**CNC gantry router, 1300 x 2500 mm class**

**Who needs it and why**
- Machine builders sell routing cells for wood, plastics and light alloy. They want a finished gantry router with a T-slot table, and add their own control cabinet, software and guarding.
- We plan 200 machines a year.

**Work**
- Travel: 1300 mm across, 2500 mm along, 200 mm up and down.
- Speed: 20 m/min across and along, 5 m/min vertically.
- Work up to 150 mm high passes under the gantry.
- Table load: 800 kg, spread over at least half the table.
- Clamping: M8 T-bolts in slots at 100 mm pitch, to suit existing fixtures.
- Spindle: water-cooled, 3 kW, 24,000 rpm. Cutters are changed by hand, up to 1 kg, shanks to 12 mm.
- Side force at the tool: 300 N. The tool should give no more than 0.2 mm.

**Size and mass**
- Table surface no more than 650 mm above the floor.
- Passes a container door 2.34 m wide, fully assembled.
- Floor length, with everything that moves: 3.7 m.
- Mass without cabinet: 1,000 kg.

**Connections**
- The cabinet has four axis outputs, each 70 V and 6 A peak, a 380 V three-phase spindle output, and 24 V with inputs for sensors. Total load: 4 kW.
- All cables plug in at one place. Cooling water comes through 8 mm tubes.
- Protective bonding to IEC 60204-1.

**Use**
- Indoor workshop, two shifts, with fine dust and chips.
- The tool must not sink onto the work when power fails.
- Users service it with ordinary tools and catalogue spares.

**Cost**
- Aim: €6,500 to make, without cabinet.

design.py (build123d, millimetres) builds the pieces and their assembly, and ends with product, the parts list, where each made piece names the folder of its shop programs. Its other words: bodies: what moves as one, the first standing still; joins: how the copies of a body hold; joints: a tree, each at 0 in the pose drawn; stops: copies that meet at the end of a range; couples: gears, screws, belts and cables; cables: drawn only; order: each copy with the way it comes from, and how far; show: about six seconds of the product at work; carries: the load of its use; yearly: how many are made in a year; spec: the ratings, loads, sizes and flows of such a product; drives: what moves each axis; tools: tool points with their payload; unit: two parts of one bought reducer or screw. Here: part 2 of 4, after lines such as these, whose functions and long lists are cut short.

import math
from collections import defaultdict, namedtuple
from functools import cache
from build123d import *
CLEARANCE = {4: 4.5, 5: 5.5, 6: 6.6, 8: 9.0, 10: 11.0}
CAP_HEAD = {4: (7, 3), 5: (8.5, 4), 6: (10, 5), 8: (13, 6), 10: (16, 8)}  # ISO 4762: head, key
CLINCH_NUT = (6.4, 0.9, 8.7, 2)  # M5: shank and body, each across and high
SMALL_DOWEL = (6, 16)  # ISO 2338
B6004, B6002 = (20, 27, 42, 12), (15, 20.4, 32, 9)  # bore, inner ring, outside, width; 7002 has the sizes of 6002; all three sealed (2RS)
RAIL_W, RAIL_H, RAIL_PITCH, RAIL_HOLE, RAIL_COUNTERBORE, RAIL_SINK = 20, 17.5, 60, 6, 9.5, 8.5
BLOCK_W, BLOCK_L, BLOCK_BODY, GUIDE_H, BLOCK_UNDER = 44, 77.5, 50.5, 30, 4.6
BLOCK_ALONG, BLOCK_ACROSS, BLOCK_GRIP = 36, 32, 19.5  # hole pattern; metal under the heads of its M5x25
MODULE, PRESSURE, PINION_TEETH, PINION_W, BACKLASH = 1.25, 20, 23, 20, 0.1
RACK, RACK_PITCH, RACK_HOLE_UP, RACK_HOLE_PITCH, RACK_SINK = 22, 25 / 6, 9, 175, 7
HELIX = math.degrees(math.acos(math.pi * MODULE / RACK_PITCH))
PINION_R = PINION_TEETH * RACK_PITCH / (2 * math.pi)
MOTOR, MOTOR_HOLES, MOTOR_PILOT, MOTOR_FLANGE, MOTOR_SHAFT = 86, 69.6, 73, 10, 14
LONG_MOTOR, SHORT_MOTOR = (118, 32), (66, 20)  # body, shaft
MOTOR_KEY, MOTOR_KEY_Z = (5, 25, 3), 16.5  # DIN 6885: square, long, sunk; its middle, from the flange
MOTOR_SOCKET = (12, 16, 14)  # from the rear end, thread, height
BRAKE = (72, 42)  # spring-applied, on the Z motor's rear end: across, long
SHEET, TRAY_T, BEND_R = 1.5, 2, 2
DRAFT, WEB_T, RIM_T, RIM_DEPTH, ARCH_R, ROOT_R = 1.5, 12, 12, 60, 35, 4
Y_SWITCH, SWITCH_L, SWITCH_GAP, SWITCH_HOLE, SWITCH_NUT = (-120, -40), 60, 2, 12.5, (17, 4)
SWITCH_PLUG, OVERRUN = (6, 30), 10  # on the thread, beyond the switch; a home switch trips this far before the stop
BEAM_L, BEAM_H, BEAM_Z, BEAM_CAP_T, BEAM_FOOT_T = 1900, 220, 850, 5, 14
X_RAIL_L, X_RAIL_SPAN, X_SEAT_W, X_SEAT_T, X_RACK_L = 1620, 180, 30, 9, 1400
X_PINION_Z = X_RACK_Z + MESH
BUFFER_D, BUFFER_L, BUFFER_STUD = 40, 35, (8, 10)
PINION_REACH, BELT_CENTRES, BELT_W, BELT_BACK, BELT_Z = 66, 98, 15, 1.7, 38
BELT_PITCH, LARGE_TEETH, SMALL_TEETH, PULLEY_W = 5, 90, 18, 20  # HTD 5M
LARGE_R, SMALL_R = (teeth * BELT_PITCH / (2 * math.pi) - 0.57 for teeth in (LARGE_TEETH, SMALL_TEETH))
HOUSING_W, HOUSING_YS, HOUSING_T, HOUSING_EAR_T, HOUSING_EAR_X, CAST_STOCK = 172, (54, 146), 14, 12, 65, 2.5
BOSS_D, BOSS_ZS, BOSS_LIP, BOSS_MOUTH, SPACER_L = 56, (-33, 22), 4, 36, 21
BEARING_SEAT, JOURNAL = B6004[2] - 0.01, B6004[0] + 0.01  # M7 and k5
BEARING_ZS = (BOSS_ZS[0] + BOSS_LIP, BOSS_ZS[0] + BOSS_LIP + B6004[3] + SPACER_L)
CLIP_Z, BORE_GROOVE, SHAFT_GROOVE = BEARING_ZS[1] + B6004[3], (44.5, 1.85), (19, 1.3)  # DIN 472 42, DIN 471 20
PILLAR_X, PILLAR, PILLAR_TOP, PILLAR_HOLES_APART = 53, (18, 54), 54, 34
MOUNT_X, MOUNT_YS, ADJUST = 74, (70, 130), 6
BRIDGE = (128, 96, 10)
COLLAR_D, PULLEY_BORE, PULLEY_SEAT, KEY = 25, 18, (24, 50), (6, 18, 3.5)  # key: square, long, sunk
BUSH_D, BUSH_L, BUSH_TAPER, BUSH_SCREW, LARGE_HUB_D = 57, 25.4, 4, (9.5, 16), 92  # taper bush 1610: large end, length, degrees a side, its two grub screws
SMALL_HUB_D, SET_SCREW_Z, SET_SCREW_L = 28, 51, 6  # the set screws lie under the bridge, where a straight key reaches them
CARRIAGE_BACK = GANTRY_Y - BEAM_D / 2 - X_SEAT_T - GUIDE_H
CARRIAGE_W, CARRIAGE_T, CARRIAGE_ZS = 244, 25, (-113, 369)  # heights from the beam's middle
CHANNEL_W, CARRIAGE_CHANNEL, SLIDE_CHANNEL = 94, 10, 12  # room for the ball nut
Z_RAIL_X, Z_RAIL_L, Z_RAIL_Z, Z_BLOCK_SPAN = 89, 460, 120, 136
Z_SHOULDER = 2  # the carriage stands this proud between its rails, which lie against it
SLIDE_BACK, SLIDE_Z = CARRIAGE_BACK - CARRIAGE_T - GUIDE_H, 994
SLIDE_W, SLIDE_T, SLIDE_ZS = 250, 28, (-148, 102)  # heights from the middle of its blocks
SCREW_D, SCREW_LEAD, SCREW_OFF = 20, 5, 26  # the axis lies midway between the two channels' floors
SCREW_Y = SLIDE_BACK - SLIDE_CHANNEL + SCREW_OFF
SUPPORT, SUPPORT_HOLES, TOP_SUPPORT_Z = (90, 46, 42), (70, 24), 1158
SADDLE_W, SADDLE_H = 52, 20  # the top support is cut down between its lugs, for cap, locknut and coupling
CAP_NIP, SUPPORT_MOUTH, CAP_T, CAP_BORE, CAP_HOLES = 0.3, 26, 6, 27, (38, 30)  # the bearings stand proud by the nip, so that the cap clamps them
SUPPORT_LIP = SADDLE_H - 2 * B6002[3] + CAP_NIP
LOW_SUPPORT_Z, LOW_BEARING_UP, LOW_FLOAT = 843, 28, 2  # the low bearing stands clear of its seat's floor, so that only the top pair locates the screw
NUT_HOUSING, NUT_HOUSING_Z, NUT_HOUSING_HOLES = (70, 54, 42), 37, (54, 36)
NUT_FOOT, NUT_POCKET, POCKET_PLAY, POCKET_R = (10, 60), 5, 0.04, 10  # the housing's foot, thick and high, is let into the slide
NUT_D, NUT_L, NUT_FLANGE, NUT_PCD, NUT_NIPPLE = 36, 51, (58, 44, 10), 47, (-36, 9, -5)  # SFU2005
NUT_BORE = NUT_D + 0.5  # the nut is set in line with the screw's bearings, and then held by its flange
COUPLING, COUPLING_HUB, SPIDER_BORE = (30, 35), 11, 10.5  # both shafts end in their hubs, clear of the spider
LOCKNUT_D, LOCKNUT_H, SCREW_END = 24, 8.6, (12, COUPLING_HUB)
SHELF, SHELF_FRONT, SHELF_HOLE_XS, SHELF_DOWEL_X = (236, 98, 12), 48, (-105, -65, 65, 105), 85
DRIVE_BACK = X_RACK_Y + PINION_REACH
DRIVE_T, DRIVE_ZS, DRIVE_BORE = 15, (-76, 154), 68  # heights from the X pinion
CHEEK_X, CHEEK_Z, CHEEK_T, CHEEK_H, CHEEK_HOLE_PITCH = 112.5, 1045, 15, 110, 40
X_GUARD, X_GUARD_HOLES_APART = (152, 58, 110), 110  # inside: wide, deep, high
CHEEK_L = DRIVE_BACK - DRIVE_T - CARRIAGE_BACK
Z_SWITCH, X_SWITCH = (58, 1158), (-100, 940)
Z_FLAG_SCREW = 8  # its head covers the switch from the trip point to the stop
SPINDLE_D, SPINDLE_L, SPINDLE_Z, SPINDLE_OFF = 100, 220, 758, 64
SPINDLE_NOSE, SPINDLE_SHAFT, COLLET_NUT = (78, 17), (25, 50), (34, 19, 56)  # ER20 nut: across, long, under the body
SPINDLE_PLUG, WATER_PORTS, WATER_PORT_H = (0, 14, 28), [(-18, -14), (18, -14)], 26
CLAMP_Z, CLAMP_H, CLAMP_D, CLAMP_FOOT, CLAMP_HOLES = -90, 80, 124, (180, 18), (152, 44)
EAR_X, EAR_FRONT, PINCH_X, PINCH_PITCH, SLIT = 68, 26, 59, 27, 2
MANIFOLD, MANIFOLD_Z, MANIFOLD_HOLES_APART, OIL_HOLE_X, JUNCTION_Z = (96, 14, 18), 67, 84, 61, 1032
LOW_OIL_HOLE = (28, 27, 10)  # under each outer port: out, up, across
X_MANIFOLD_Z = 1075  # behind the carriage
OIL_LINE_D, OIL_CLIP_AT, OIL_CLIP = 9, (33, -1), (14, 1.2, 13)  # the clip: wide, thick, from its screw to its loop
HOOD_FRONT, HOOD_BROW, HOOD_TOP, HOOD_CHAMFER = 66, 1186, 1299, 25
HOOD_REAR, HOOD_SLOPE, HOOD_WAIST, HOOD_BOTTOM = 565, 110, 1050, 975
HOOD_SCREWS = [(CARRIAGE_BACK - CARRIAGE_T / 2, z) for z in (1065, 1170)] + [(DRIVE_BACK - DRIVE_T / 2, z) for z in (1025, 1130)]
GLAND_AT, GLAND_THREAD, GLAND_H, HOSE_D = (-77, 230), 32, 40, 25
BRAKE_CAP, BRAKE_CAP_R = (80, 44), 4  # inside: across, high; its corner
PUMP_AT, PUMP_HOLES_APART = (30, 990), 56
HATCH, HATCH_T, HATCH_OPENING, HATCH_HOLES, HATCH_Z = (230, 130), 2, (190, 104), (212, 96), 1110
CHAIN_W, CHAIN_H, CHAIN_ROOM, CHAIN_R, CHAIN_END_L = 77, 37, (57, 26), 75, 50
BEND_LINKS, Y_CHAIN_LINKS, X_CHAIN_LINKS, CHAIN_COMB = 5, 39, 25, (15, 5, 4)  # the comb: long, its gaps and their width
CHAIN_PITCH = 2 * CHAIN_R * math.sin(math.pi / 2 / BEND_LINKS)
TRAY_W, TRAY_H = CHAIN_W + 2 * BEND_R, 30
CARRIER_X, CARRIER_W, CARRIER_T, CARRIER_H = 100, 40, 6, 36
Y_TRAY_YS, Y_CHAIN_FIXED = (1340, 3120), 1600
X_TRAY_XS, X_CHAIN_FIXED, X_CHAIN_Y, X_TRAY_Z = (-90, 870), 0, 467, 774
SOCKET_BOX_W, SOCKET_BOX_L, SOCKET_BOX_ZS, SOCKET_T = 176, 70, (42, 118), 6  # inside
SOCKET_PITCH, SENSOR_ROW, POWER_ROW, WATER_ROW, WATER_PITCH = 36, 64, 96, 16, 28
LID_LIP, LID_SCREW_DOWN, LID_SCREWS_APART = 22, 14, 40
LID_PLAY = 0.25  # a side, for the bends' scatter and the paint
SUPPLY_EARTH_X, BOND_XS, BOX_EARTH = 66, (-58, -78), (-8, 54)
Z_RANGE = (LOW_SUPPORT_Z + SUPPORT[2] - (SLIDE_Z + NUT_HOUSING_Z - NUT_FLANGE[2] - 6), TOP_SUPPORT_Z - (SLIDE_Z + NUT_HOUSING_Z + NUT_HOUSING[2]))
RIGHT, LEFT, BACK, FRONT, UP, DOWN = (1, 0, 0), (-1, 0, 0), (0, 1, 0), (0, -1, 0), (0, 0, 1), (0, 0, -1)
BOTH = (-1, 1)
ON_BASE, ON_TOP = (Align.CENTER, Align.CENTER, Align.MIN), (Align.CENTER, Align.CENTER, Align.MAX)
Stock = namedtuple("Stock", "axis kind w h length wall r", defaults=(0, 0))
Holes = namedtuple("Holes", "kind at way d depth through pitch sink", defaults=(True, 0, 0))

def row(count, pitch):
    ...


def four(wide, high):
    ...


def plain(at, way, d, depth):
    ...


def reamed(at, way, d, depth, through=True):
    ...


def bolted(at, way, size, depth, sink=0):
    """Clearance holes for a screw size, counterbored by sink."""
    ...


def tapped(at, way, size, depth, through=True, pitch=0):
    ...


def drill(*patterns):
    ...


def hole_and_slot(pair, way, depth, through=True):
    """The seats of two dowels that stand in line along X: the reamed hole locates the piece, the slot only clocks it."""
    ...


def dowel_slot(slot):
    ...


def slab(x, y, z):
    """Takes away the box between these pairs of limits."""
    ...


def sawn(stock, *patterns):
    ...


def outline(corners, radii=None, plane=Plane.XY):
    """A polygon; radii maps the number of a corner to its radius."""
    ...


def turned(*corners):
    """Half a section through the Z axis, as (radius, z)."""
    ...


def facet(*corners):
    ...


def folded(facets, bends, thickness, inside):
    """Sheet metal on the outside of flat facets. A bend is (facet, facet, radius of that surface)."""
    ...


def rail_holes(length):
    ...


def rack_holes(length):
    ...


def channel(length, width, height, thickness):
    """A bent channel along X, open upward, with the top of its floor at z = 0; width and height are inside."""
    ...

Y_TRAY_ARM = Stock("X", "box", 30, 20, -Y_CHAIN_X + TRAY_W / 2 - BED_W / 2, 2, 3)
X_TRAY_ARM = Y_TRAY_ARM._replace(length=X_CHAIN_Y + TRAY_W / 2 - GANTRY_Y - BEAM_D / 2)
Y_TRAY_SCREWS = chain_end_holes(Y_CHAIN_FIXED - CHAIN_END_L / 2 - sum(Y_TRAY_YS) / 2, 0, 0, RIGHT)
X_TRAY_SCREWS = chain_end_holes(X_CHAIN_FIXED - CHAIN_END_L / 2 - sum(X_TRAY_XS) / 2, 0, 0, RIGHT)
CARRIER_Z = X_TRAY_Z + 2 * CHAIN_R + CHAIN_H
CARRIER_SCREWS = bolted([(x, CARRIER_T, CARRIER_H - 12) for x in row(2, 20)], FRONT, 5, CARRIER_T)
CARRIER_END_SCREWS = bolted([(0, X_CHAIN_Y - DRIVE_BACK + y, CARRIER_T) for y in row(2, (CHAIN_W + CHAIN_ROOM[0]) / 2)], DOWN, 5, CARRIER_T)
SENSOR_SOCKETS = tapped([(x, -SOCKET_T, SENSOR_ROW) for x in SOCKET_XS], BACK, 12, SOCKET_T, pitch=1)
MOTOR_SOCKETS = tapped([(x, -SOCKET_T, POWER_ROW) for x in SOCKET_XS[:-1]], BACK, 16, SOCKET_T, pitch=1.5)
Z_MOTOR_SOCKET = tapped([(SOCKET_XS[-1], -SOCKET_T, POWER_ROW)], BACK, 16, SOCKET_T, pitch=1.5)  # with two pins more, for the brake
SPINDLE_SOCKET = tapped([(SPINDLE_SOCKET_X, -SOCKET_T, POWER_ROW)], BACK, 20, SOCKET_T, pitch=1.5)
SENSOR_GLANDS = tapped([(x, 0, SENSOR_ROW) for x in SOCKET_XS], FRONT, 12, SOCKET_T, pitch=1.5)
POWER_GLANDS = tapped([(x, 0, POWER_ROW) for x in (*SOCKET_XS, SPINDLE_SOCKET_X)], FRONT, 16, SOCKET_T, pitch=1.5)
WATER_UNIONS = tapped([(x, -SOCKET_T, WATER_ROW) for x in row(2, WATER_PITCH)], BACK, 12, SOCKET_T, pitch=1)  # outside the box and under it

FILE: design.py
EARTH_STUDS = tapped([(x, 0, WATER_ROW) for x in (SUPPLY_EARTH_X, *BOND_XS)], FRONT, 5, SOCKET_T)
SOCKET_BOX_H, LID_W = SOCKET_BOX_ZS[1] - SOCKET_BOX_ZS[0], SOCKET_BOX_W + 2 * TRAY_T
LID_NUTS = [plain([(x, side * SOCKET_BOX_W / 2, SOCKET_BOX_H - LID_SCREW_DOWN) for x in row(2, LID_SCREWS_APART)], (0, side, 0), CLINCH_NUT[0], TRAY_T) for side in BOTH]
LID_SCREWS = [bolted([(x, side * (LID_W / 2 + LID_PLAY + TRAY_T), LID_SCREW_DOWN) for x in row(2, LID_SCREWS_APART)], (0, -side, 0), 5, TRAY_T) for side in BOTH]
BOX_EARTH_NUT = plain([(*BOX_EARTH, -TRAY_T)], UP, CLINCH_NUT[0], TRAY_T)


def tray(ends, screws):
    with BuildPart() as part:
        add(channel(ends[1] - ends[0], TRAY_W, TRAY_H, TRAY_T))
        drill(screws)
    return part.part


def make_y_tray():
    return tray(Y_TRAY_YS, Y_TRAY_SCREWS)


def make_x_tray():
    return tray(X_TRAY_XS, X_TRAY_SCREWS)


def make_y_tray_arm():
    return sawn(Y_TRAY_ARM)


def make_x_tray_arm():
    return sawn(X_TRAY_ARM)


def make_chain_carrier():
    reach, t = X_CHAIN_Y + CHAIN_W / 2 + 4 - DRIVE_BACK, CARRIER_T
    with BuildPart() as part:
        corners = [(0, 0), (reach, 0), (reach, t), (t, t), (t, CARRIER_H), (0, CARRIER_H)]
        extrude(outline(corners, {0: 2 * t, 3: t}, Plane.YZ), amount=CARRIER_W / 2, both=True)
        drill(CARRIER_SCREWS, CARRIER_END_SCREWS)
    return part.part


def box_end(bottom, *patterns):
    with BuildPart() as part:
        with BuildSketch(Plane.XZ):
            with Locations((0, bottom)):
                RectangleRounded(LID_W, SOCKET_BOX_ZS[1] - bottom, BEND_R + TRAY_T, align=(Align.CENTER, Align.MIN))
        extrude(amount=SOCKET_T)
        drill(*patterns)
    return part.part


def make_socket_plate():
    """The front of the box, where the cabinet's cables plug in."""
    return box_end(SOCKET_BOX_ZS[0] - TRAY_T, SENSOR_SOCKETS, MOTOR_SOCKETS, Z_MOTOR_SOCKET, SPINDLE_SOCKET)


def make_gland_plate():
    """The back of the box. It stands on the tray's end, and its glands take the pull of the cables."""
    return box_end(-2 * TRAY_T, SENSOR_GLANDS, POWER_GLANDS, WATER_UNIONS, EARTH_STUDS)


def make_socket_box():
    with BuildPart() as part:
        add(channel(SOCKET_BOX_L, SOCKET_BOX_W, SOCKET_BOX_H - BEND_R - TRAY_T, TRAY_T))
        drill(*LID_NUTS, BOX_EARTH_NUT)
    return part.part


def make_socket_lid():
    with BuildPart() as part:
        add(channel(SOCKET_BOX_L + 2 * SOCKET_T, LID_W + 2 * LID_PLAY, LID_LIP, TRAY_T))
        drill(*LID_SCREWS)
    return part.part


# ---------------------------------------------------------------- Belt reducer, 5 : 1, the same on both uprights and on the carriage
MOUNT_SLOTS = [(side * MOUNT_X, y) for side in BOTH for y in MOUNT_YS]
BRIDGE_SLOTS = four(2 * PILLAR_X, PILLAR_HOLES_APART)
PILLAR_THREADS = tapped([(x, BELT_CENTRES + y, PILLAR_TOP) for x, y in BRIDGE_SLOTS], DOWN, 6, 16, through=False)
KEY_Z, HOUSING_BACK = sum(PULLEY_SEAT) / 2, HOUSING_YS[1] - CAST_STOCK


def motor_threads(thickness):
    return tapped([(x, y, thickness) for x, y in four(MOTOR_HOLES, MOTOR_HOLES)], DOWN, 5, thickness)


@cache
def housing_casting():
    """As cast: parted under the mounting face, drawn along Z."""
    half, (low, high), nose = HOUSING_W / 2, HOUSING_YS, BOSS_D / 2 + 8
    corners = [(0, -nose * 1.35), (half, low), (half, high), (-half, high), (-half, low)]
    with BuildPart() as part:
        extrude(outline(corners, {0: nose, 1: 10, 2: 10, 3: 10, 4: 10}, Plane.XY.offset(-CAST_STOCK)), amount=HOUSING_T + CAST_STOCK, taper=DRAFT)
        for start, end in ((-CAST_STOCK, BOSS_ZS[0] - CAST_STOCK), (HOUSING_T, BOSS_ZS[1] + CAST_STOCK)):
            with BuildSketch(Plane.XY.offset(start)):
                Circle(BOSS_D / 2)
            extrude(amount=abs(end - start), dir=(0, 0, math.copysign(1, end)), taper=DRAFT)
        with BuildSketch(Plane.XY.offset(HOUSING_T)):
            with Locations(*[(side * PILLAR_X, BELT_CENTRES) for side in BOTH]):
                RectangleRounded(*PILLAR, 5)
        extrude(amount=PILLAR_TOP + CAST_STOCK - HOUSING_T, taper=DRAFT)
        flats = [face for face in part.faces().filter_by(Plane.XY) if face.inner_wires()]
        fillet([edge for face in flats for wire in face.inner_wires() for edge in wire.edges()], CAST_STOCK)
    return part.part


def make_reducer_housing():
    wide = (-200, 200)
    with BuildPart() as part:
        add(housing_casting())
        revolve(turned((BOSS_D / 2, 0), (200, 0), (200, BOSS_ZS[0] - 5), (0, BOSS_ZS[0] - 5), (0, BOSS_ZS[0]), (BOSS_D / 2, BOSS_ZS[0])), Axis.Z, mode=Mode.SUBTRACT)
        slab(wide, wide, (PILLAR_TOP, PILLAR_TOP + 5))
        slab(wide, (HOUSING_BACK, 200), wide)
        slab(row(2, BOSS_D), row(2, BOSS_D), (BOSS_ZS[1], BOSS_ZS[1] + 5))
        for side in BOTH:
            slab((side * HOUSING_EAR_X, side * HOUSING_W), wide, (HOUSING_EAR_T, HOUSING_T))
        seat, (groove, groove_w) = BEARING_SEAT / 2, BORE_GROOVE
        revolve(turned((0, BOSS_ZS[0]), (BOSS_MOUTH / 2, BOSS_ZS[0]), (BOSS_MOUTH / 2, BEARING_ZS[0]), (seat, BEARING_ZS[0]), (seat, CLIP_Z), (groove / 2, CLIP_Z),
                       (groove / 2, CLIP_Z + groove_w), (seat, CLIP_Z + groove_w), (seat, BOSS_ZS[1] - 0.8), (seat + 0.8, BOSS_ZS[1]), (0, BOSS_ZS[1])), Axis.Z, mode=Mode.SUBTRACT)
        with BuildSketch():
            with Locations(*MOUNT_SLOTS):
                SlotCenterToCenter(ADJUST, CLEARANCE[8], rotation=90)
        extrude(amount=HOUSING_T, mode=Mode.SUBTRACT)
        drill(PILLAR_THREADS)
    return part.part


def make_motor_bridge():
    with BuildPart() as part:
        with BuildSketch():
            RectangleRounded(*BRIDGE[:2], 6)
            Circle(MOTOR_PILOT / 2, mode=Mode.SUBTRACT)
            with Locations(*BRIDGE_SLOTS):
                SlotCenterToCenter(ADJUST, CLEARANCE[6], rotation=90, mode=Mode.SUBTRACT)
        extrude(amount=BRIDGE[2])
        chamfer(part.edges().filter_by(GeomType.CIRCLE).sort_by(SortBy.RADIUS)[-2:].sort_by(Axis.Z)[-1], 0.5)
        drill(motor_threads(BRIDGE[2]))
    return part.part


def pinion_section():
    """Involute teeth across the axis, the first one along +X."""
    pressure = math.atan(math.tan(math.radians(PRESSURE)) / math.cos(math.radians(HELIX)))
    base, tip, root = PINION_R * math.cos(pressure), PINION_R + MODULE, PINION_R - 1.25 * MODULE

    def flank(radius, side, tooth):
        roll = math.acos(min(base / radius, 1))
        half = (RACK_PITCH / 2 - BACKLASH) / (2 * PINION_R) + math.tan(pressure) - pressure - math.tan(roll) + roll
        angle = 2 * math.pi * tooth / PINION_TEETH + side * half
        return (radius * math.cos(angle), radius * math.sin(angle))

    with BuildSketch() as sketch:
        with BuildLine():
            for k in range(PINION_TEETH):
                for side in BOTH:
                    Line(flank(root, side, k), flank(base, side, k))
                    ThreePointArc(flank(base, side, k), flank(PINION_R, side, k), flank(tip, side, k))
                Line(flank(tip, -1, k), flank(tip, 1, k))
                Line(flank(root, 1, k), flank(root, -1, k + 1))
        make_face()
    return sketch.sketch


PINION_ZS = (-PINION_REACH - PINION_W / 2, -PINION_REACH + PINION_W / 2)
JOURNAL_R, SEAT_R, LEAD_IN = JOURNAL / 2, PULLEY_BORE / 2 - 0.01, 0.5
RELIEF_D = B6004[0] - 0.6  # the grinding wheel's run-out at the collar


def make_pinion_shaft():
    twist, (groove, groove_w) = math.degrees(PINION_W * math.tan(math.radians(HELIX)) / PINION_R), SHAFT_GROOVE
    with BuildPart() as part:
        revolve(turned((0, PINION_ZS[1]), (COLLAR_D / 2, PINION_ZS[1]), (COLLAR_D / 2, BEARING_ZS[0]),
                       (RELIEF_D / 2, BEARING_ZS[0]), (RELIEF_D / 2, BEARING_ZS[0] + groove_w), (JOURNAL_R, BEARING_ZS[0] + groove_w), (JOURNAL_R, CLIP_Z),
                       (groove / 2, CLIP_Z), (groove / 2, CLIP_Z + groove_w), (JOURNAL_R, CLIP_Z + groove_w), (JOURNAL_R, PULLEY_SEAT[0] - LEAD_IN),
                       (JOURNAL_R - LEAD_IN, PULLEY_SEAT[0]), (SEAT_R, PULLEY_SEAT[0]), (SEAT_R, PULLEY_SEAT[1] - LEAD_IN), (SEAT_R - LEAD_IN, PULLEY_SEAT[1]), (0, PULLEY_SEAT[1])), Axis.Z)
        add(Solid.extrude_linear_with_rotation(Pos(0, 0, PINION_ZS[0]) * pinion_section().face(), (0, 0, PINION_ZS[0]), (0, 0, PINION_W), twist))
        with BuildSketch(Plane.YZ.offset(PULLEY_BORE / 2 - KEY[2])):
            with Locations((0, KEY_Z)):
                SlotOverall(KEY[1], KEY[0], rotation=90)
        extrude(amount=KEY[0], mode=Mode.SUBTRACT)
    return part.part


def ring(bore, outside, height):
    with BuildPart() as part:
        Cylinder(outside / 2, height, align=ON_BASE)
        Cylinder(bore / 2, height, align=ON_BASE, mode=Mode.SUBTRACT)
    return part.part


SPACER_D = B6004[2] - 0.1


def make_bearing_spacer():
    """Lapped to suit at assembly, so that the outer rings have no end float under their circlip."""
    return ring(BOSS_MOUTH, SPACER_D, SPACER_L)


def pulley_teeth(radius, teeth):
    with BuildSketch() as sketch:
        Circle(radius)
        with PolarLocations(radius - 0.55, teeth):
            Circle(1.6, mode=Mode.SUBTRACT)
    return sketch.sketch


BUSH_TOP, KEYWAY_PLAY = PULLEY_SEAT[0] + BUSH_L, 0.3


def keyway(bore, key):
    """A hub's bore with its keyway toward +x."""
    with BuildSketch() as sketch:
        Circle(bore / 2)
        Rectangle(bore / 2 + key[0] - key[2] + KEYWAY_PLAY, key[0], align=(Align.MIN, Align.CENTER))
    return sketch.sketch


def bush_cone():
    """The outside of a taper bush, with its two grub screws half in it and half in the hub."""
    with BuildPart() as part:
        with Locations((0, 0, PULLEY_SEAT[0])):
            Cone(BUSH_D / 2 - BUSH_L * math.tan(math.radians(BUSH_TAPER)), BUSH_D / 2, BUSH_L, align=ON_BASE)
        with Locations(*[(0, y, BUSH_TOP) for y in row(2, BUSH_D)]):
            Cylinder(BUSH_SCREW[0] / 2, BUSH_SCREW[1], align=ON_TOP)
    return part.part


def make_taper_bush():
    """Its grub screws draw it into the hub, which closes its slit on the shaft: there is no play to reverse through."""
    with BuildPart() as part:
        add(bush_cone())
        extrude(keyway(PULLEY_BORE, KEY), amount=BUSH_TOP, mode=Mode.SUBTRACT)
        slab((-BUSH_D, 0), row(2, 1.5), (0, BUSH_TOP))
        with BuildSketch(Plane.XY.offset(BUSH_TOP)):
            with Locations(*[(0, y) for y in row(2, BUSH_D)]):
                RegularPolygon(2.5, 6, major_radius=False)
        extrude(amount=-5, mode=Mode.SUBTRACT)
    return part.part


def make_large_pulley():
    rim, recess = BELT_Z - PULLEY_W / 2, 8
    with BuildPart() as part:
        extrude(Pos(0, 0, rim) * pulley_teeth(LARGE_R, LARGE_TEETH), amount=PULLEY_W)
        with Locations((0, 0, rim + PULLEY_W - recess)):
            Cylinder(LARGE_R - 9, recess, align=ON_BASE, mode=Mode.SUBTRACT)
        with Locations((0, 0, PULLEY_SEAT[0])):
            Cylinder(LARGE_HUB_D / 2, BUSH_L, align=ON_BASE)
        add(bush_cone(), mode=Mode.SUBTRACT)
    return part.part


KEY_HEIGHT = MOTOR_SHAFT / 2 + MOTOR_KEY[0] - MOTOR_KEY[2]
SET_SCREWS = [  # one on the key, one a quarter turn on, each with the radius that it bears on
    (tapped([(SMALL_HUB_D / 2, 0, SET_SCREW_Z)], LEFT, 5, SMALL_HUB_D / 2 - KEY_HEIGHT - KEYWAY_PLAY), KEY_HEIGHT),
    (tapped([(0, SMALL_HUB_D / 2, SET_SCREW_Z)], FRONT, 5, (SMALL_HUB_D - MOTOR_SHAFT) / 2), MOTOR_SHAFT / 2),
]


def make_small_pulley():
    low, high = BELT_Z - BELT_W / 2 - 1, BELT_Z + BELT_W / 2 + 1
    with BuildPart() as part:
        extrude(Pos(0, 0, low) * pulley_teeth(SMALL_R, SMALL_TEETH), amount=high - low)
        with Locations((0, 0, low - 1), (0, 0, high)):
            Cylinder(SMALL_R + 2.5, 1, align=ON_BASE)
        with Locations((0, 0, high)):
            Cylinder(SMALL_HUB_D / 2, SET_SCREW_Z + 6 - high, align=ON_BASE)
        extrude(keyway(MOTOR_SHAFT, MOTOR_KEY), amount=2 * SET_SCREW_Z, mode=Mode.SUBTRACT)
        drill(*[holes._replace(depth=SMALL_HUB_D / 2) for holes, _ in SET_SCREWS])
    return part.part


def make_belt():
    # Drawn as its back, which lies on the tips of the pulleys; its teeth give exactly 5 : 1
    lean = math.asin((LARGE_R - SMALL_R) / BELT_CENTRES)
    with BuildPart() as part:
        for grow, mode in ((BELT_BACK, Mode.ADD), (0.02, Mode.SUBTRACT)):
            low, high = ([(side * (r + grow) * math.cos(lean), y + (r + grow) * math.sin(lean)) for side in BOTH] for r, y in ((LARGE_R, 0), (SMALL_R, BELT_CENTRES)))
            with BuildSketch(Plane.XY.offset(BELT_Z)):
                with BuildLine():
                    ThreePointArc(low[0], (0, -LARGE_R - grow), low[1])
                    ThreePointArc(high[0], (0, BELT_CENTRES + SMALL_R + grow), high[1])
                    Line(low[0], high[0])
                    Line(low[1], high[1])
                make_face()
            extrude(amount=BELT_W / 2, both=True, mode=mode)
    return part.part


def parallel_key(size):
    with BuildPart() as part:
        with BuildSketch(Plane.YZ):
            SlotOverall(size[1], size[0], rotation=90)
        extrude(amount=size[0])
    return part.part


def circlip(bore, outside, thickness):
    with BuildPart() as part:
        add(ring(bore, outside, thickness))
        slab((0, outside), (-2, 2), (0, thickness))
    return part.part


# ---------------------------------------------------------------- Carriage and slide: back faces at y = 0, fronts toward -y
CHANNEL_FLOOR, CARRIAGE_LAND = CARRIAGE_CHANNEL - CARRIAGE_T, CARRIAGE_T + Z_SHOULDER
DOWEL_DEPTH = SMALL_DOWEL[1] / 2 + 0.5
CHEEK_ZS = [CHEEK_Z + z for z in row(3, CHEEK_HOLE_PITCH)]
SUPPORT_ZS = [z + SUPPORT[2] / 2 for z in (LOW_SUPPORT_Z, TOP_SUPPORT_Z)]
X_BLOCK_SPOTS, Z_BLOCK_SPOTS = four(2 * Z_RAIL_X, X_RAIL_SPAN), four(2 * Z_RAIL_X, Z_BLOCK_SPAN)


def edge_threads(screws, back, middle):
    """The head cover's screws, in both edges of a plate."""
    return [tapped([(side * CARRIAGE_W / 2, y - back, z - middle) for y, z in screws], (-side, 0, 0), 4, 10, through=False) for side in BOTH]


X_BLOCK_SCREWS = bolted([(x + i, -CARRIAGE_LAND, z + j) for x, z in X_BLOCK_SPOTS for i, j in four(BLOCK_ALONG, BLOCK_ACROSS)], BACK, 5, CARRIAGE_LAND, CARRIAGE_LAND - BLOCK_GRIP)
CHEEK_FRONT_SCREWS = bolted([(side * CHEEK_X, -CARRIAGE_T, z - BEAM_Z) for side in BOTH for z in CHEEK_ZS], BACK, 6, CARRIAGE_T, 7)
CARRIAGE_DOWELS = reamed([(x, CHANNEL_FLOOR, z - BEAM_Z) for x in row(2, SUPPORT_HOLES[0]) for z in SUPPORT_ZS], BACK, SMALL_DOWEL[0], DOWEL_DEPTH, through=False)
CARRIAGE_TOP_DOWELS = reamed([(side * SHELF_DOWEL_X, -CARRIAGE_T / 2, CARRIAGE_ZS[1]) for side in BOTH], DOWN, SMALL_DOWEL[0], DOWEL_DEPTH, through=False)
CARRIAGE_HOLES = [
    X_BLOCK_SCREWS,
    CHEEK_FRONT_SCREWS,
    tapped([(side * Z_RAIL_X, -CARRIAGE_T, Z_RAIL_Z + z) for side in BOTH for z in rail_holes(Z_RAIL_L)], BACK, 5, 13, through=False),
    tapped([(x, CHANNEL_FLOOR, middle + z - BEAM_Z) for middle in SUPPORT_ZS for x, z in four(*SUPPORT_HOLES)], BACK, 6, -CHANNEL_FLOOR),
    CARRIAGE_DOWELS,
    tapped([(x, CHANNEL_FLOOR, X_MANIFOLD_Z - BEAM_Z) for x in row(2, MANIFOLD_HOLES_APART)], BACK, 5, -CHANNEL_FLOOR),
    tapped([(Z_SWITCH[0], -CARRIAGE_LAND, Z_SWITCH[1] - BEAM_Z)], BACK, 12, CARRIAGE_LAND, pitch=1),
]
CARRIAGE_EARTH = tapped([(-Z_SWITCH[0], 0, CHEEK_Z + CHEEK_H / 2 - BEAM_Z)], FRONT, 5, 11, through=False)
JUNCTION_THREAD = tapped([(CARRIAGE_W / 2, -CARRIAGE_T / 2, JUNCTION_Z - BEAM_Z)], LEFT, 6, 10, through=False)
CARRIAGE_EDGE_HOLES = [
    tapped([(x, -CARRIAGE_T / 2, CARRIAGE_ZS[1]) for x in SHELF_HOLE_XS], DOWN, 6, 17, through=False),
    CARRIAGE_TOP_DOWELS,
    JUNCTION_THREAD,
    *edge_threads(HOOD_SCREWS[:2], CARRIAGE_BACK, BEAM_Z),
]


def upright_plate(wide, heights, thickness):
    with BuildSketch(Plane.XZ) as sketch:
        with Locations((0, heights[0])):
            Rectangle(wide, heights[1] - heights[0], align=(Align.CENTER, Align.MIN))
    extrude(sketch.sketch, amount=thickness)


def make_carriage_plate():
    with BuildPart() as part:
        upright_plate(CARRIAGE_W, CARRIAGE_ZS, CARRIAGE_LAND)
        for side in BOTH:
            slab((side * (Z_RAIL_X - RAIL_W / 2), side * CARRIAGE_W), (-CARRIAGE_LAND, -CARRIAGE_T), CARRIAGE_ZS)
        slab(row(2, CHANNEL_W), (-CARRIAGE_LAND, CHANNEL_FLOOR), CARRIAGE_ZS)
        drill(*CARRIAGE_HOLES, CARRIAGE_EARTH, *CARRIAGE_EDGE_HOLES)
    return part.part


CHEEK = Stock("Y", "rect", CHEEK_H, CHEEK_T, CHEEK_L)
CHEEK_THREADS = [tapped([(0, end * CHEEK_L / 2, z - CHEEK_Z) for z in CHEEK_ZS], (0, -end, 0), 6, 17, through=False) for end in BOTH]


def make_cheek():
    return sawn(CHEEK, *CHEEK_THREADS)


CHEEK_REAR_SCREWS = bolted([(side * CHEEK_X, 0, z - X_PINION_Z) for side in BOTH for z in CHEEK_ZS], FRONT, 6, DRIVE_T, 7)
DRIVE_HOLES = [
    CHEEK_REAR_SCREWS,
    tapped([(x, 0, y) for x, y in MOUNT_SLOTS], FRONT, 8, DRIVE_T),
    tapped([(CARRIER_X + x, 0, CARRIER_Z + z - X_PINION_Z) for x, _, z in CARRIER_SCREWS.at], FRONT, 5, DRIVE_T),
    plain([(X_SWITCH[0], 0, X_SWITCH[1] - X_PINION_Z)], FRONT, SWITCH_HOLE, DRIVE_T),
    plain([(0, 0, 0)], FRONT, DRIVE_BORE, DRIVE_T),
]
SWITCH_RECESS = Holes("recess", [(X_SWITCH[0], -DRIVE_T, X_SWITCH[1] - X_PINION_Z)], BACK, 24, 5)
X_GUARD_SCREWS = bolted([(x, -DRIVE_T / 2, -TRAY_T) for x in row(2, X_GUARD_HOLES_APART)], UP, 5, TRAY_T)
DRIVE_EDGE_HOLES = [
    *edge_threads(HOOD_SCREWS[2:], DRIVE_BACK, X_PINION_Z),
    tapped([(x, y, DRIVE_ZS[0]) for x, y, _ in X_GUARD_SCREWS.at], UP, 5, 11, through=False),
]


def make_x_drive_guard():
    """A tray round the X reducer's large pulley, where it hangs under the head cover; z = 0 on its floor."""
    (wide, deep, high), relief = X_GUARD, BEND_R + 1
    half, short = wide / 2, wide / 2 - relief
    facets = [
        facet(*[(x, deep, z) for x, z in [(-short, 0), (short, 0), (short, relief), (half, relief), (half, high), (-half, high), (-half, relief), (-short, relief)]]),
        facet(*[(x, y, 0) for x, y in [(-short, deep), (short, deep), (short, -DRIVE_T), (-short, -DRIVE_T)]]),
        *[facet(*[(side * half, y, z) for y, z in [(deep, relief), (deep, high), (0.5, high), (0.5, relief)]]) for side in BOTH],
    ]
    with BuildPart() as part:
        add(folded(facets, [(0, k, BEND_R) for k in (1, 2, 3)], TRAY_T, (0, deep / 2, high / 2)))
        drill(X_GUARD_SCREWS)
    return part.part


def make_drive_plate():
    with BuildPart() as part:
        upright_plate(CARRIAGE_W, DRIVE_ZS, DRIVE_T)
        drill(*DRIVE_HOLES, SWITCH_RECESS, *DRIVE_EDGE_HOLES)
    return part.part


SLIDE_WEB, POCKET_Z = SLIDE_T - SLIDE_CHANNEL, NUT_HOUSING_Z + NUT_FOOT[1] / 2
POCKET = (CHANNEL_W, NUT_FOOT[1] + POCKET_PLAY)  # its ends take the screw's thrust; sideways the housing finds its place on the screw
Z_BLOCK_SCREWS = bolted([(x + i, -SLIDE_T, z + j) for x, z in Z_BLOCK_SPOTS for i, j in four(BLOCK_ACROSS, BLOCK_ALONG)], BACK, 5, SLIDE_T, SLIDE_T - BLOCK_GRIP)
NUT_HOUSING_SCREWS = bolted([(x, -SLIDE_T, POCKET_Z + z) for x, z in four(*NUT_HOUSING_HOLES)], BACK, 5, SLIDE_WEB - NUT_POCKET, 5)
SLIDE_HOLES = [
    Z_BLOCK_SCREWS,
    NUT_HOUSING_SCREWS,
    tapped([(x, -SLIDE_T, CLAMP_Z + z) for x, z in four(*CLAMP_HOLES)], BACK, 8, SLIDE_T),
    tapped([(x, -SLIDE_T, MANIFOLD_Z) for x in row(2, MANIFOLD_HOLES_APART)], BACK, 5, SLIDE_WEB - NUT_POCKET),
    tapped([(OIL_CLIP_AT[0], -SLIDE_T, OIL_CLIP_AT[1])], BACK, 5, SLIDE_WEB),
    plain([(side * OIL_HOLE_X, -SLIDE_T, MANIFOLD_Z) for side in BOTH], BACK, CLEARANCE[5], SLIDE_T),
    plain([(side * LOW_OIL_HOLE[0], -SLIDE_T, LOW_OIL_HOLE[1]) for side in BOTH], BACK, LOW_OIL_HOLE[2], SLIDE_WEB),
]
Z_FLAG_Z = Z_SWITCH[1] - (Z_RANGE[1] - OVERRUN) - CAP_HEAD[Z_FLAG_SCREW][0] / 2 - SLIDE_Z
Z_FLAG_THREAD = tapped([(Z_SWITCH[0], 0, Z_FLAG_Z)], FRONT, Z_FLAG_SCREW, 18, through=False)  # a screw head is the home switch's flag


def make_slide_plate():
    with BuildPart() as part:
        upright_plate(SLIDE_W, SLIDE_ZS, SLIDE_T)
        slab(row(2, CHANNEL_W), (-SLIDE_CHANNEL, 0), SLIDE_ZS)
        with BuildSketch(Plane.XZ.offset(SLIDE_CHANNEL)):
            with Locations((0, POCKET_Z)):
                RectangleRounded(*POCKET, POCKET_R)
        extrude(amount=NUT_POCKET, mode=Mode.SUBTRACT)
        drill(*SLIDE_HOLES, Z_FLAG_THREAD)
    return part.part


# ---------------------------------------------------------------- Z drive: the screw's axis is Z
SUPPORT_FRONT, NUT_HOUSING_FRONT = SCREW_OFF - SUPPORT[1], -SCREW_OFF - NUT_POCKET

SUPPORT_SCREWS = bolted([(x, SUPPORT_FRONT, SUPPORT[2] / 2 + z) for x, z in four(*SUPPORT_HOLES)], BACK, 6, SUPPORT[1], 8)
SUPPORT_DOWEL, SUPPORT_SLOT = hole_and_slot([(x, SCREW_OFF, SUPPORT[2] / 2) for x in row(2, SUPPORT_HOLES[0])], FRONT, DOWEL_DEPTH, through=False)
CAP_THREADS = tapped([(x, y, SADDLE_H) for x, y in four(*CAP_HOLES)], DOWN, 4, 12, through=False)
CAP_SCREWS = bolted([(x, y, CAP_T) for x, y in four(*CAP_HOLES)], DOWN, 4, CAP_T)
NUT_SPOTS = [(side * NUT_PCD / 2 * math.cos(math.radians(a)), NUT_PCD / 2 * math.sin(math.radians(a))) for side in BOTH for a in (-45, 0, 45)]
NUT_THREADS = tapped([(x, y, 0) for x, y in NUT_SPOTS], UP, 6, 17, through=False)
NUT_SCREWS = bolted([(x, y, -NUT_FLANGE[2]) for x, y in NUT_SPOTS], UP, 6, NUT_FLANGE[2])
NUT_HOUSING_THREADS = [  # blind in the body, through in the foot above it
    tapped([(x, NUT_HOUSING_FRONT, NUT_FOOT[1] / 2 + z) for x in row(2, NUT_HOUSING_HOLES[0])], BACK, 5, depth, through)
    for z, depth, through in zip(row(2, NUT_HOUSING_HOLES[1]), (12, NUT_FOOT[0]), (False, True))
]
SHELF_SCREWS = bolted([(x, CARRIAGE_BACK - CARRIAGE_T / 2 - SCREW_Y, SHELF[2]) for x in SHELF_HOLE_XS], DOWN, 6, SHELF[2])
SHELF_DOWEL, SHELF_SLOT = hole_and_slot([(x, CARRIAGE_BACK + y - SCREW_Y, SHELF[2]) for x, y, _ in CARRIAGE_TOP_DOWELS.at], DOWN, SHELF[2])


def block(wide, deep, high, front):
    with Locations((0, front, 0)):
        Box(wide, deep, high, align=(Align.CENTER, Align.MIN, Align.MIN))


def seat(d, floor, mouth):
    """A bore from its mouth to its floor, with a lead-in."""
    lead = math.copysign(LEAD_IN, floor - mouth)
    revolve(turned((0, floor), (d / 2, floor), (d / 2, mouth + lead), (d / 2 + LEAD_IN, mouth), (0, mouth)), Axis.Z, mode=Mode.SUBTRACT)


def make_top_support():
    with BuildPart() as part:
        block(*SUPPORT, SUPPORT_FRONT)
        slab(row(2, SADDLE_W), (SUPPORT_FRONT, SCREW_OFF), (SADDLE_H, SUPPORT[2]))
        Hole(SUPPORT_MOUTH / 2)
        seat(B6002[2], SUPPORT_LIP, SADDLE_H)
        drill(SUPPORT_SCREWS, SUPPORT_DOWEL, CAP_THREADS)
        dowel_slot(SUPPORT_SLOT)
    return part.part


def make_bearing_cap():
    with BuildPart() as part:
        block(SADDLE_W - 2, SUPPORT[1] - 1, CAP_T, SUPPORT_FRONT)
        fillet(part.edges().filter_by(Axis.Z), 2)
        Hole(CAP_BORE / 2)
        drill(CAP_SCREWS)
    return part.part


def make_low_support():
    with BuildPart() as part:
        block(*SUPPORT, SUPPORT_FRONT)
        Hole(SUPPORT_MOUTH / 2)
        seat(B6002[2], LOW_BEARING_UP - LOW_FLOAT, SUPPORT[2])
        drill(SUPPORT_SCREWS, SUPPORT_DOWEL)
        dowel_slot(SUPPORT_SLOT)
    return part.part


def make_nut_housing():
    with BuildPart() as part:
        block(*NUT_HOUSING, NUT_HOUSING_FRONT)
        block(NUT_HOUSING[0], *NUT_FOOT, NUT_HOUSING_FRONT)
        seat(NUT_BORE, NUT_HOUSING[2], 0)
        drill(NUT_THREADS, *NUT_HOUSING_THREADS)
    return part.part


def make_motor_shelf():
    with BuildPart() as part:
        block(*SHELF, -SHELF_FRONT)
        seat(MOTOR_PILOT, 0, SHELF[2])
        drill(motor_threads(SHELF[2]), SHELF_SCREWS, SHELF_DOWEL)
        dowel_slot(SHELF_SLOT)
    return part.part


# The ball screw's heights, from its upper shoulder
SCREW_Z = TOP_SUPPORT_Z + SUPPORT_LIP
SCREW_LOW = LOW_SUPPORT_Z + LOW_BEARING_UP + B6002[3] - SCREW_Z
LOCKNUT_UP = 2 * B6002[3]
COUPLING_UP = LOCKNUT_UP + LOCKNUT_H + 0.4
SCREW_GROOVE = (14.3, 1.1)  # DIN 471 15


def make_ball_screw():
    # The ball track is drawn as rings at the lead
    r, journal, end, clip = SCREW_D / 2, B6002[0] / 2, SCREW_END[0] / 2, SCREW_LOW - B6002[3]
    track = [(radius, z + rise) for z in range(SCREW_LEAD * round(SCREW_LOW / SCREW_LEAD + 1), 0, SCREW_LEAD) for radius, rise in ((r, -1.5), (r - 1.2, 0), (r, 1.5))]
    with BuildPart() as part:
        revolve(turned((0, clip - 4), (journal, clip - 4), (journal, clip - SCREW_GROOVE[1]), (SCREW_GROOVE[0] / 2, clip - SCREW_GROOVE[1]), (SCREW_GROOVE[0] / 2, clip),
                       (journal, clip), (journal, SCREW_LOW), (r, SCREW_LOW), *track, (r, 0), (journal, 0), (journal, COUPLING_UP), (end, COUPLING_UP),
                       (end, COUPLING_UP + SCREW_END[1]), (0, COUPLING_UP + SCREW_END[1])), Axis.Z)
    return part.part


def make_ball_nut():
    with BuildPart() as part:
        with BuildSketch():
            Circle(NUT_FLANGE[0] / 2)
            Rectangle(*NUT_FLANGE[:2], mode=Mode.INTERSECT)
        extrude(amount=-NUT_FLANGE[2])
        Cylinder(NUT_D / 2 - 0.02, NUT_L - NUT_FLANGE[2], align=ON_BASE)
        with Locations(Plane(NUT_NIPPLE, z_dir=RIGHT)):
            Cylinder(3, 12, align=ON_BASE)
        Hole(SCREW_D / 2 + 0.04)
        drill(NUT_SCREWS)
    return part.part


def make_locknut():
    with BuildPart() as part:
        Cylinder(10, 1, align=ON_BASE)
        with Locations((0, 0, 1)):
            Cylinder(LOCKNUT_D / 2, LOCKNUT_H - 1, align=ON_BASE)
        with PolarLocations(LOCKNUT_D / 2, 4):
            Box(3, 4, LOCKNUT_H, align=ON_BASE, mode=Mode.SUBTRACT)
        Hole(B6002[0] / 2)
    return part.part


def make_coupling():
    """Two slit hubs, with the jaws and the spider between them."""
    (d, length), hub = COUPLING, COUPLING_HUB
    with BuildPart() as part:
        revolve(turned((SCREW_END[0] / 2, 0), (d / 2, 0), (d / 2, length), (MOTOR_SHAFT / 2, length), (MOTOR_SHAFT / 2, length - hub - 1),
                       (SPIDER_BORE / 2, length - hub - 1), (SPIDER_BORE / 2, hub + 1), (SCREW_END[0] / 2, hub + 1)), Axis.Z)
        with Locations((0, 0, hub), (0, 0, length - hub - 1)):
            add(ring(d - 4, d, 1), mode=Mode.SUBTRACT)
        for z in ((0, hub), (length - hub, length)):
            slab((0, d), (-0.6, 0.6), z)
    return part.part


def motor_screws():
    return bolted([(x, y, -MOTOR_FLANGE) for x, y in four(MOTOR_HOLES, MOTOR_HOLES)], UP, 5, MOTOR_FLANGE)


def motor_rotor(size, play=0):
    body, shaft = size
    r = MOTOR_SHAFT / 2 + play
    with BuildPart() as part:
        revolve(turned((0, 14 - body - play), (26 + play, 14 - body - play), (26 + play, play - 14), (r, play - 14), (r, shaft), (0, shaft)), Axis.Z)
        if not play and size == LONG_MOTOR:
            with Locations((MOTOR_KEY[2] - r, 0, MOTOR_KEY_Z)):
                add(parallel_key(MOTOR_KEY), rotation=(0, 0, 180), mode=Mode.SUBTRACT)
        elif not play:
            slab((-r, r), (r - 1, r), (4, shaft))
    return part.part


def motor_socket(size):
    """The mouth of a motor's socket; x points toward the flange."""
    return Plane((0, MOTOR / 2 + MOTOR_SOCKET[2], MOTOR_SOCKET[0] - size[0]), x_dir=UP, z_dir=BACK).location


def motor_stator(size):
    """The flange is at z = 0 and the body behind it; the socket points to +y."""
    body = size[0]
    with BuildPart() as part:
        with BuildSketch():
            RectangleRounded(MOTOR, MOTOR, 5)
        extrude(amount=-MOTOR_FLANGE)
        with BuildSketch(Plane.XY.offset(-MOTOR_FLANGE)):
            Rectangle(MOTOR, MOTOR)
            with Locations(*four(MOTOR, MOTOR)):
                RectangleRounded(30, 30, 6, mode=Mode.SUBTRACT)
        extrude(amount=MOTOR_FLANGE - body)
        if size == SHORT_MOTOR:
            with Locations((0, 0, -body)):
                Cylinder(BRAKE[0] / 2, BRAKE[1], align=ON_TOP)
        Cylinder(MOTOR_PILOT / 2 - 0.03, 1.6, align=ON_BASE)
        with Locations(motor_socket(size)):
            Cylinder(MOTOR_SOCKET[1] / 2, MOTOR_SOCKET[2], align=ON_TOP)
        add(motor_rotor(size, 0.04), mode=Mode.SUBTRACT)
        drill(motor_screws())
    return part.part


# ---------------------------------------------------------------- Spindle and clamp: the spindle's axis is Z
CLAMP_FACE = SPINDLE_OFF - CLAMP_FOOT[1]
CLAMP_SCREWS = bolted([(x, CLAMP_FACE - 1, z) for x, z in four(*CLAMP_HOLES)], BACK, 8, CLAMP_FOOT[1] + 1, 9.5)
PINCH_SCREWS = bolted([(PINCH_X, -EAR_FRONT - 8, z) for z in row(3, PINCH_PITCH)], BACK, 6, EAR_FRONT + 8, 16)
PINCH_THREADS = tapped([(PINCH_X, SLIT / 2, z) for z in row(3, PINCH_PITCH)], BACK, 6, 18, through=False)


@cache
def clamp_casting():
    """As cast: parted at half height, drawn along Z."""
    with BuildPart() as part:
        with BuildSketch() as sketch:
            Circle(CLAMP_D / 2)
            with Locations((0, CLAMP_FACE)):
                Rectangle(CLAMP_FOOT[0], CLAMP_FOOT[1] + CAST_STOCK + 1, align=(Align.CENTER, Align.MIN))
            Polygon((-CLAMP_D / 2, 0), (0, -EAR_FRONT), (EAR_X, -EAR_FRONT), (EAR_X, CLAMP_FACE), (-CLAMP_D / 2, CLAMP_FACE), align=None)
            fillet([v for v in sketch.vertices() if abs(v.Y) > 1 and v.Y < SPINDLE_OFF], 4)
            Circle(SPINDLE_D / 2 - CAST_STOCK - 1, mode=Mode.SUBTRACT)
        for way in (UP, DOWN):
            extrude(sketch.sketch, amount=CLAMP_H / 2 + CAST_STOCK, dir=way, taper=DRAFT)
    return part.part


def make_spindle_clamp():
    wide = (-100, 100)
    with BuildPart() as part:
        add(clamp_casting())
        slab(wide, (SPINDLE_OFF, 100), wide)
        for end in BOTH:
            slab(wide, wide, (end * CLAMP_H / 2, end * CLAMP_H))
        seat(SPINDLE_D, -CLAMP_H / 2, CLAMP_H / 2)
        slab((0, 100), row(2, SLIT), wide)
        drill(CLAMP_SCREWS, PINCH_SCREWS, PINCH_THREADS)
    return part.part


def spindle_rotor(play=0):
    r, low = SPINDLE_SHAFT[0] / 2 + play, -SPINDLE_SHAFT[1]
    with BuildPart() as part:
        revolve(turned((0, low), (r, low), (r, 20 - play), (24 + play, 20 - play), (24 + play, SPINDLE_L - 40 + play), (0, SPINDLE_L - 40 + play)), Axis.Z)
        if not play:
            revolve(turned((0, low), (10, low), (7, low + 21.5), (0, low + 21.5)), Axis.Z, mode=Mode.SUBTRACT)  # ER20 taper
            for side in BOTH:
                slab((side * 10.5, side * r), (-r, r), (-SPINDLE_NOSE[1] - 15, -SPINDLE_NOSE[1] - 3))
    return part.part


def make_spindle_body():
    r, nose, drop = SPINDLE_D / 2 - 0.02, SPINDLE_NOSE[0] / 2, SPINDLE_NOSE[1]
    with BuildPart() as part:
        revolve(turned((0, -drop), (nose - 8, -drop), (nose, -drop + 8), (nose, 0), (r - 4, 0), (r, 6), (r, SPINDLE_L - 2), (r - 2, SPINDLE_L), (0, SPINDLE_L)), Axis.Z)
        with Locations((0, 0, 24), (0, 0, SPINDLE_L - 26)):
            add(ring(SPINDLE_D - 1.2, SPINDLE_D, 0.8), mode=Mode.SUBTRACT)
        with Locations((*SPINDLE_PLUG[:2], SPINDLE_L)):
            Cylinder(12, 12, align=ON_BASE)
            Cylinder(9, SPINDLE_PLUG[2], align=ON_BASE)
        with BuildSketch(Plane.XY.offset(SPINDLE_L)):
            with Locations(*WATER_PORTS):
                RegularPolygon(8, 6)
        extrude(amount=8)
        with Locations(*[(x, y, SPINDLE_L) for x, y in WATER_PORTS]):
            Cylinder(6, WATER_PORT_H, align=ON_BASE)
        add(spindle_rotor(0.04), mode=Mode.SUBTRACT)
    return part.part


def make_collet():
    nose = COLLET_NUT[2] - SPINDLE_SHAFT[1]
    with BuildPart() as part:
        revolve(turned((3, -nose), (7.5, -nose), (10, -1.7), (10, 0), (7.2, 20), (3, 20)), Axis.Z)
        with PolarLocations(7, 4):
            Box(10, 0.6, 32, mode=Mode.SUBTRACT)
    return part.part


def make_collet_nut():
    (d, length, _), thread = COLLET_NUT, SPINDLE_SHAFT[0] / 2
    with BuildPart() as part:
        revolve(turned((7.5, 0), (d / 2 - 1, 0), (d / 2, 1), (d / 2, length - 4), (d / 2 - 3, length), (thread, length), (thread, 4.3), (10, 4.3)), Axis.Z)
        with PolarLocations(d / 2 + 3, 6):
            Box(10, d, 8, align=ON_BASE, mode=Mode.SUBTRACT)
    return part.part


# ---------------------------------------------------------------- Head cover: z = 0 under its top, y = 0 inside its front
HOOD_D = HOOD_REAR - HOOD_FRONT
HOOD_LINE = [(0, HOOD_BROW - HOOD_TOP), (0, -HOOD_CHAMFER), (HOOD_CHAMFER, 0), (HOOD_D - HOOD_SLOPE, 0), (HOOD_D, -HOOD_SLOPE), (HOOD_D, HOOD_BOTTOM - HOOD_TOP)]
GLAND_HOLE = plain([(GLAND_AT[0], GLAND_AT[1] - HOOD_FRONT, SHEET)], DOWN, GLAND_THREAD + 0.5, SHEET)
BRAKE_HOLE = plain([(0, SCREW_Y - HOOD_FRONT, SHEET)], DOWN, BRAKE_CAP[0], SHEET)
PUMP_SCREWS = bolted([(PUMP_AT[0] + x, HOOD_D, PUMP_AT[1] - HOOD_TOP) for x in row(2, PUMP_HOLES_APART)], BACK, 5, SHEET)
HOOD_SIDE_SCREWS = bolted([(SHEET, y - HOOD_FRONT, z - HOOD_TOP) for y, z in HOOD_SCREWS], LEFT, 4, SHEET)
HATCH_NUTS = plain([(x, HOOD_D, HATCH_Z - HOOD_TOP + z) for x, z in four(*HATCH_HOLES)], BACK, CLINCH_NUT[0], SHEET)
HATCH_SCREWS = bolted([(x, 0, z) for x, z in four(*HATCH_HOLES)], FRONT, 5, HATCH_T)
HATCH_VENTS = (8, 18, 6, 70)  # count, pitch, width, length


def make_head_cover():
    half = CARRIAGE_W / 2
    facets = [facet((-half, *a), (half, *a), (half, *b), (-half, *b)) for a, b in zip(HOOD_LINE, HOOD_LINE[1:])]
    with BuildPart() as part:
        add(folded(facets, [(k, k + 1, BEND_R) for k in range(4)], SHEET, (0, HOOD_D / 2, -100)))
        with BuildSketch(Plane.XZ.offset(-HOOD_D)):
            with Locations((0, HATCH_Z - HOOD_TOP)):
                RectangleRounded(*HATCH_OPENING, 8)
        extrude(amount=-SHEET, mode=Mode.SUBTRACT)
        drill(GLAND_HOLE, BRAKE_HOLE, PUMP_SCREWS, HATCH_NUTS)
    return part.part


def make_brake_cap():
    """Spun from sheet, with z = 0 on its rim; it covers the Z motor's brake where that stands out through the head cover."""
    d, high = BRAKE_CAP
    with BuildPart() as part:
        for grow, mode in ((SHEET, Mode.ADD), (0, Mode.SUBTRACT)):
            corners = [(0, 0), (d / 2 + grow, 0), (d / 2 + grow, high + grow), (0, high + grow)]
            revolve(outline(corners, {2: BRAKE_CAP_R + grow}, Plane.XZ), Axis.Z, mode=mode)
    return part.part


def make_head_hatch():
    """In the cover's back: the X belt, the X mesh and the plugs are reached through it, with hose and pump left in place."""
    count, pitch, wide, long = HATCH_VENTS
    with BuildPart() as part:
        with BuildSketch(Plane.XZ):
            RectangleRounded(*HATCH, 6)
            with GridLocations(pitch, 0, count, 1):
                SlotOverall(long, wide, rotation=90, mode=Mode.SUBTRACT)
        extrude(amount=HATCH_T)
        drill(HATCH_SCREWS)
    return part.part


def make_head_cover_side():
    plate, drive = CARRIAGE_BACK - CARRIAGE_T + 3 - HOOD_FRONT, DRIVE_BACK - DRIVE_T - HOOD_FRONT
    lower = [(drive, HOOD_BOTTOM), (drive, HOOD_WAIST), (plate, HOOD_WAIST), (plate, HOOD_BROW)]
    with BuildPart() as part:
        with BuildSketch(Plane.YZ):
            add(outline([*HOOD_LINE, *[(y, z - HOOD_TOP) for y, z in lower]], {k: BEND_R for k in range(1, 10)}))
            offset(amount=SHEET)
        extrude(amount=SHEET)
        drill(HOOD_SIDE_SCREWS)
    return part.part


# ---------------------------------------------------------------- Bought guides, racks and fittings
def rail_section(play=0):
    half = [(RAIL_W / 2, 0), (RAIL_W / 2, 6), (7, 9), (7, 10.5), (RAIL_W / 2, 13), (RAIL_W / 2, RAIL_H - 2), (RAIL_W / 2 - 2, RAIL_H)]
    with BuildSketch(Plane.YZ) as sketch:
        Polygon(*half, *[(-y, z) for y, z in half[::-1]], align=None)
        if play:
            offset(amount=play, kind=Kind.INTERSECTION)
    return sketch.sketch


def rail_screws(length):
    return bolted([(x, 0, RAIL_H) for x in rail_holes(length)], DOWN, 5, RAIL_H, RAIL_SINK)


def rail(length):
    with BuildPart() as part:
        extrude(rail_section(), amount=length / 2, both=True)
        spots = rail_screws(length).at
        drill(plain(spots, DOWN, RAIL_HOLE, RAIL_H), plain(spots, DOWN, RAIL_COUNTERBORE, RAIL_SINK))
    return part.part


BLOCK_THREADS = tapped([(x, y, GUIDE_H) for x, y in four(BLOCK_ALONG, BLOCK_ACROSS)], DOWN, 5, 6)
NIPPLE = (BLOCK_L / 2 + 8, 24)


def make_guide_block():
    with BuildPart() as part:
        with Locations((0, 0, BLOCK_UNDER)):
            Box(BLOCK_BODY, BLOCK_W, GUIDE_H - BLOCK_UNDER, align=ON_BASE)
            Box(BLOCK_L, BLOCK_W - 2, GUIDE_H - BLOCK_UNDER - 1.5, align=ON_BASE)
        with Locations(Plane((0, 0, NIPPLE[1]), z_dir=RIGHT)):
            Cylinder(3, NIPPLE[0], align=ON_BASE)
        extrude(rail_section(0.03), amount=BLOCK_L, both=True, mode=Mode.SUBTRACT)
        drill(BLOCK_THREADS)
    return part.part


def rack_screws(length):
    return bolted([(x, RACK / 2, RACK_HOLE_UP) for x in rack_holes(length)], FRONT, 6, RACK, RACK_SINK)


def rack(length):
    """Left-hand teeth on top, with a gap in the middle of its length."""
    flank, lean = math.tan(math.radians(PRESSURE)) / math.cos(math.radians(HELIX)), math.tan(math.radians(HELIX))
    tip, root, count = RACK_PITCH / 4 + MODULE * flank, RACK_PITCH / 4 - 1.25 * MODULE * flank, round(length / RACK_PITCH)
    floor, teeth = RACK - 2.25 * MODULE, []
    for x in row(count, RACK_PITCH):
        teeth += [(x - RACK_PITCH / 2 + root, floor), (x - RACK_PITCH / 2 + tip, RACK), (x + RACK_PITCH / 2 - tip, RACK), (x + RACK_PITCH / 2 - root, floor)]
    corners = [(length / 2, floor), (length / 2, 0), (-length / 2, 0), (-length / 2, floor), *teeth]
    with BuildPart() as part:
        extrude(facet(*[(x + lean * RACK / 2, -RACK / 2, z) for x, z in corners]), amount=RACK * math.hypot(1, lean), dir=Vector(-lean, 1, 0).normalized())
        drill(rack_screws(length))
    return part.part


def make_buffer():
    """Bonded to a steel disc with a stud."""
    with BuildPart() as part:
        Cylinder(BUFFER_D / 2, BUFFER_L, align=ON_BASE)
        fillet(part.edges().filter_by(GeomType.CIRCLE), 4)
        Cylinder(BUFFER_STUD[0] / 2, BUFFER_STUD[1], align=ON_TOP)
    return part.part


def make_chain_bend():
    """The links that roll round the bend, open toward -x; they travel half as far as the axis."""
    turn, wall = 180 / BEND_LINKS, (CHAIN_W - CHAIN_ROOM[0]) / 2
    pins = [(-k * CHAIN_PITCH, -CHAIN_R, 0) for k in (3, 2, 1)]
    pins += [(CHAIN_R * math.sin(math.radians(k * turn)), -CHAIN_R * math.cos(math.radians(k * turn)), k * turn) for k in range(BEND_LINKS + 1)]
    pins += [(-CHAIN_PITCH, CHAIN_R, 180)]
    with BuildPart() as part:
        for k, (a, b) in enumerate(zip(pins, pins[1:])):
            thick = wall - 2 * (k % 2)
            with BuildSketch(Plane.XZ.offset(CHAIN_ROOM[0] / 2), Plane.XZ.offset(-CHAIN_ROOM[0] / 2 - thick)):
                SlotCenterPoint(((a[0] + b[0]) / 2, (a[1] + b[1]) / 2), b[:2], CHAIN_H - 0.4 * (k % 2))
            extrude(amount=thick)
        with BuildSketch(Plane.XZ):
            with Locations(*[Location((x, z), angle) for x, z, angle in pins]):
                with Locations(*[(0, side * (CHAIN_ROOM[1] / 2 + 2.5)) for side in BOTH]):
                    Rectangle(12, 3.5)
        extrude(amount=CHAIN_ROOM[0] / 2, both=True)
    return part.part


CHAIN_END_THREADS = tapped([(0, y, 0) for y in row(2, (CHAIN_W + CHAIN_ROOM[0]) / 2)], UP, 5, 12)


def make_chain_end():
    """Cables and tubes are tied to its comb, toward -x."""
    long, gaps, gap = CHAIN_COMB
    with BuildPart() as part:
        with BuildSketch():
            with Locations((-CHAIN_END_L / 2, 0)):
                Rectangle(long, CHAIN_ROOM[0], align=(Align.MAX, Align.CENTER))
            with Locations(*[(-CHAIN_END_L / 2 - long, y) for y in row(gaps, CHAIN_ROOM[0] / (gaps + 1))]):
                Rectangle(1.5 * long, gap, mode=Mode.SUBTRACT)
        extrude(amount=(CHAIN_H - CHAIN_ROOM[1]) / 2)
        Box(CHAIN_END_L, CHAIN_W, CHAIN_H, align=ON_BASE)
        with Locations((0, 0, CHAIN_H / 2)):
            Box(CHAIN_END_L, *CHAIN_ROOM, mode=Mode.SUBTRACT)
        drill(CHAIN_END_THREADS)
    return part.part
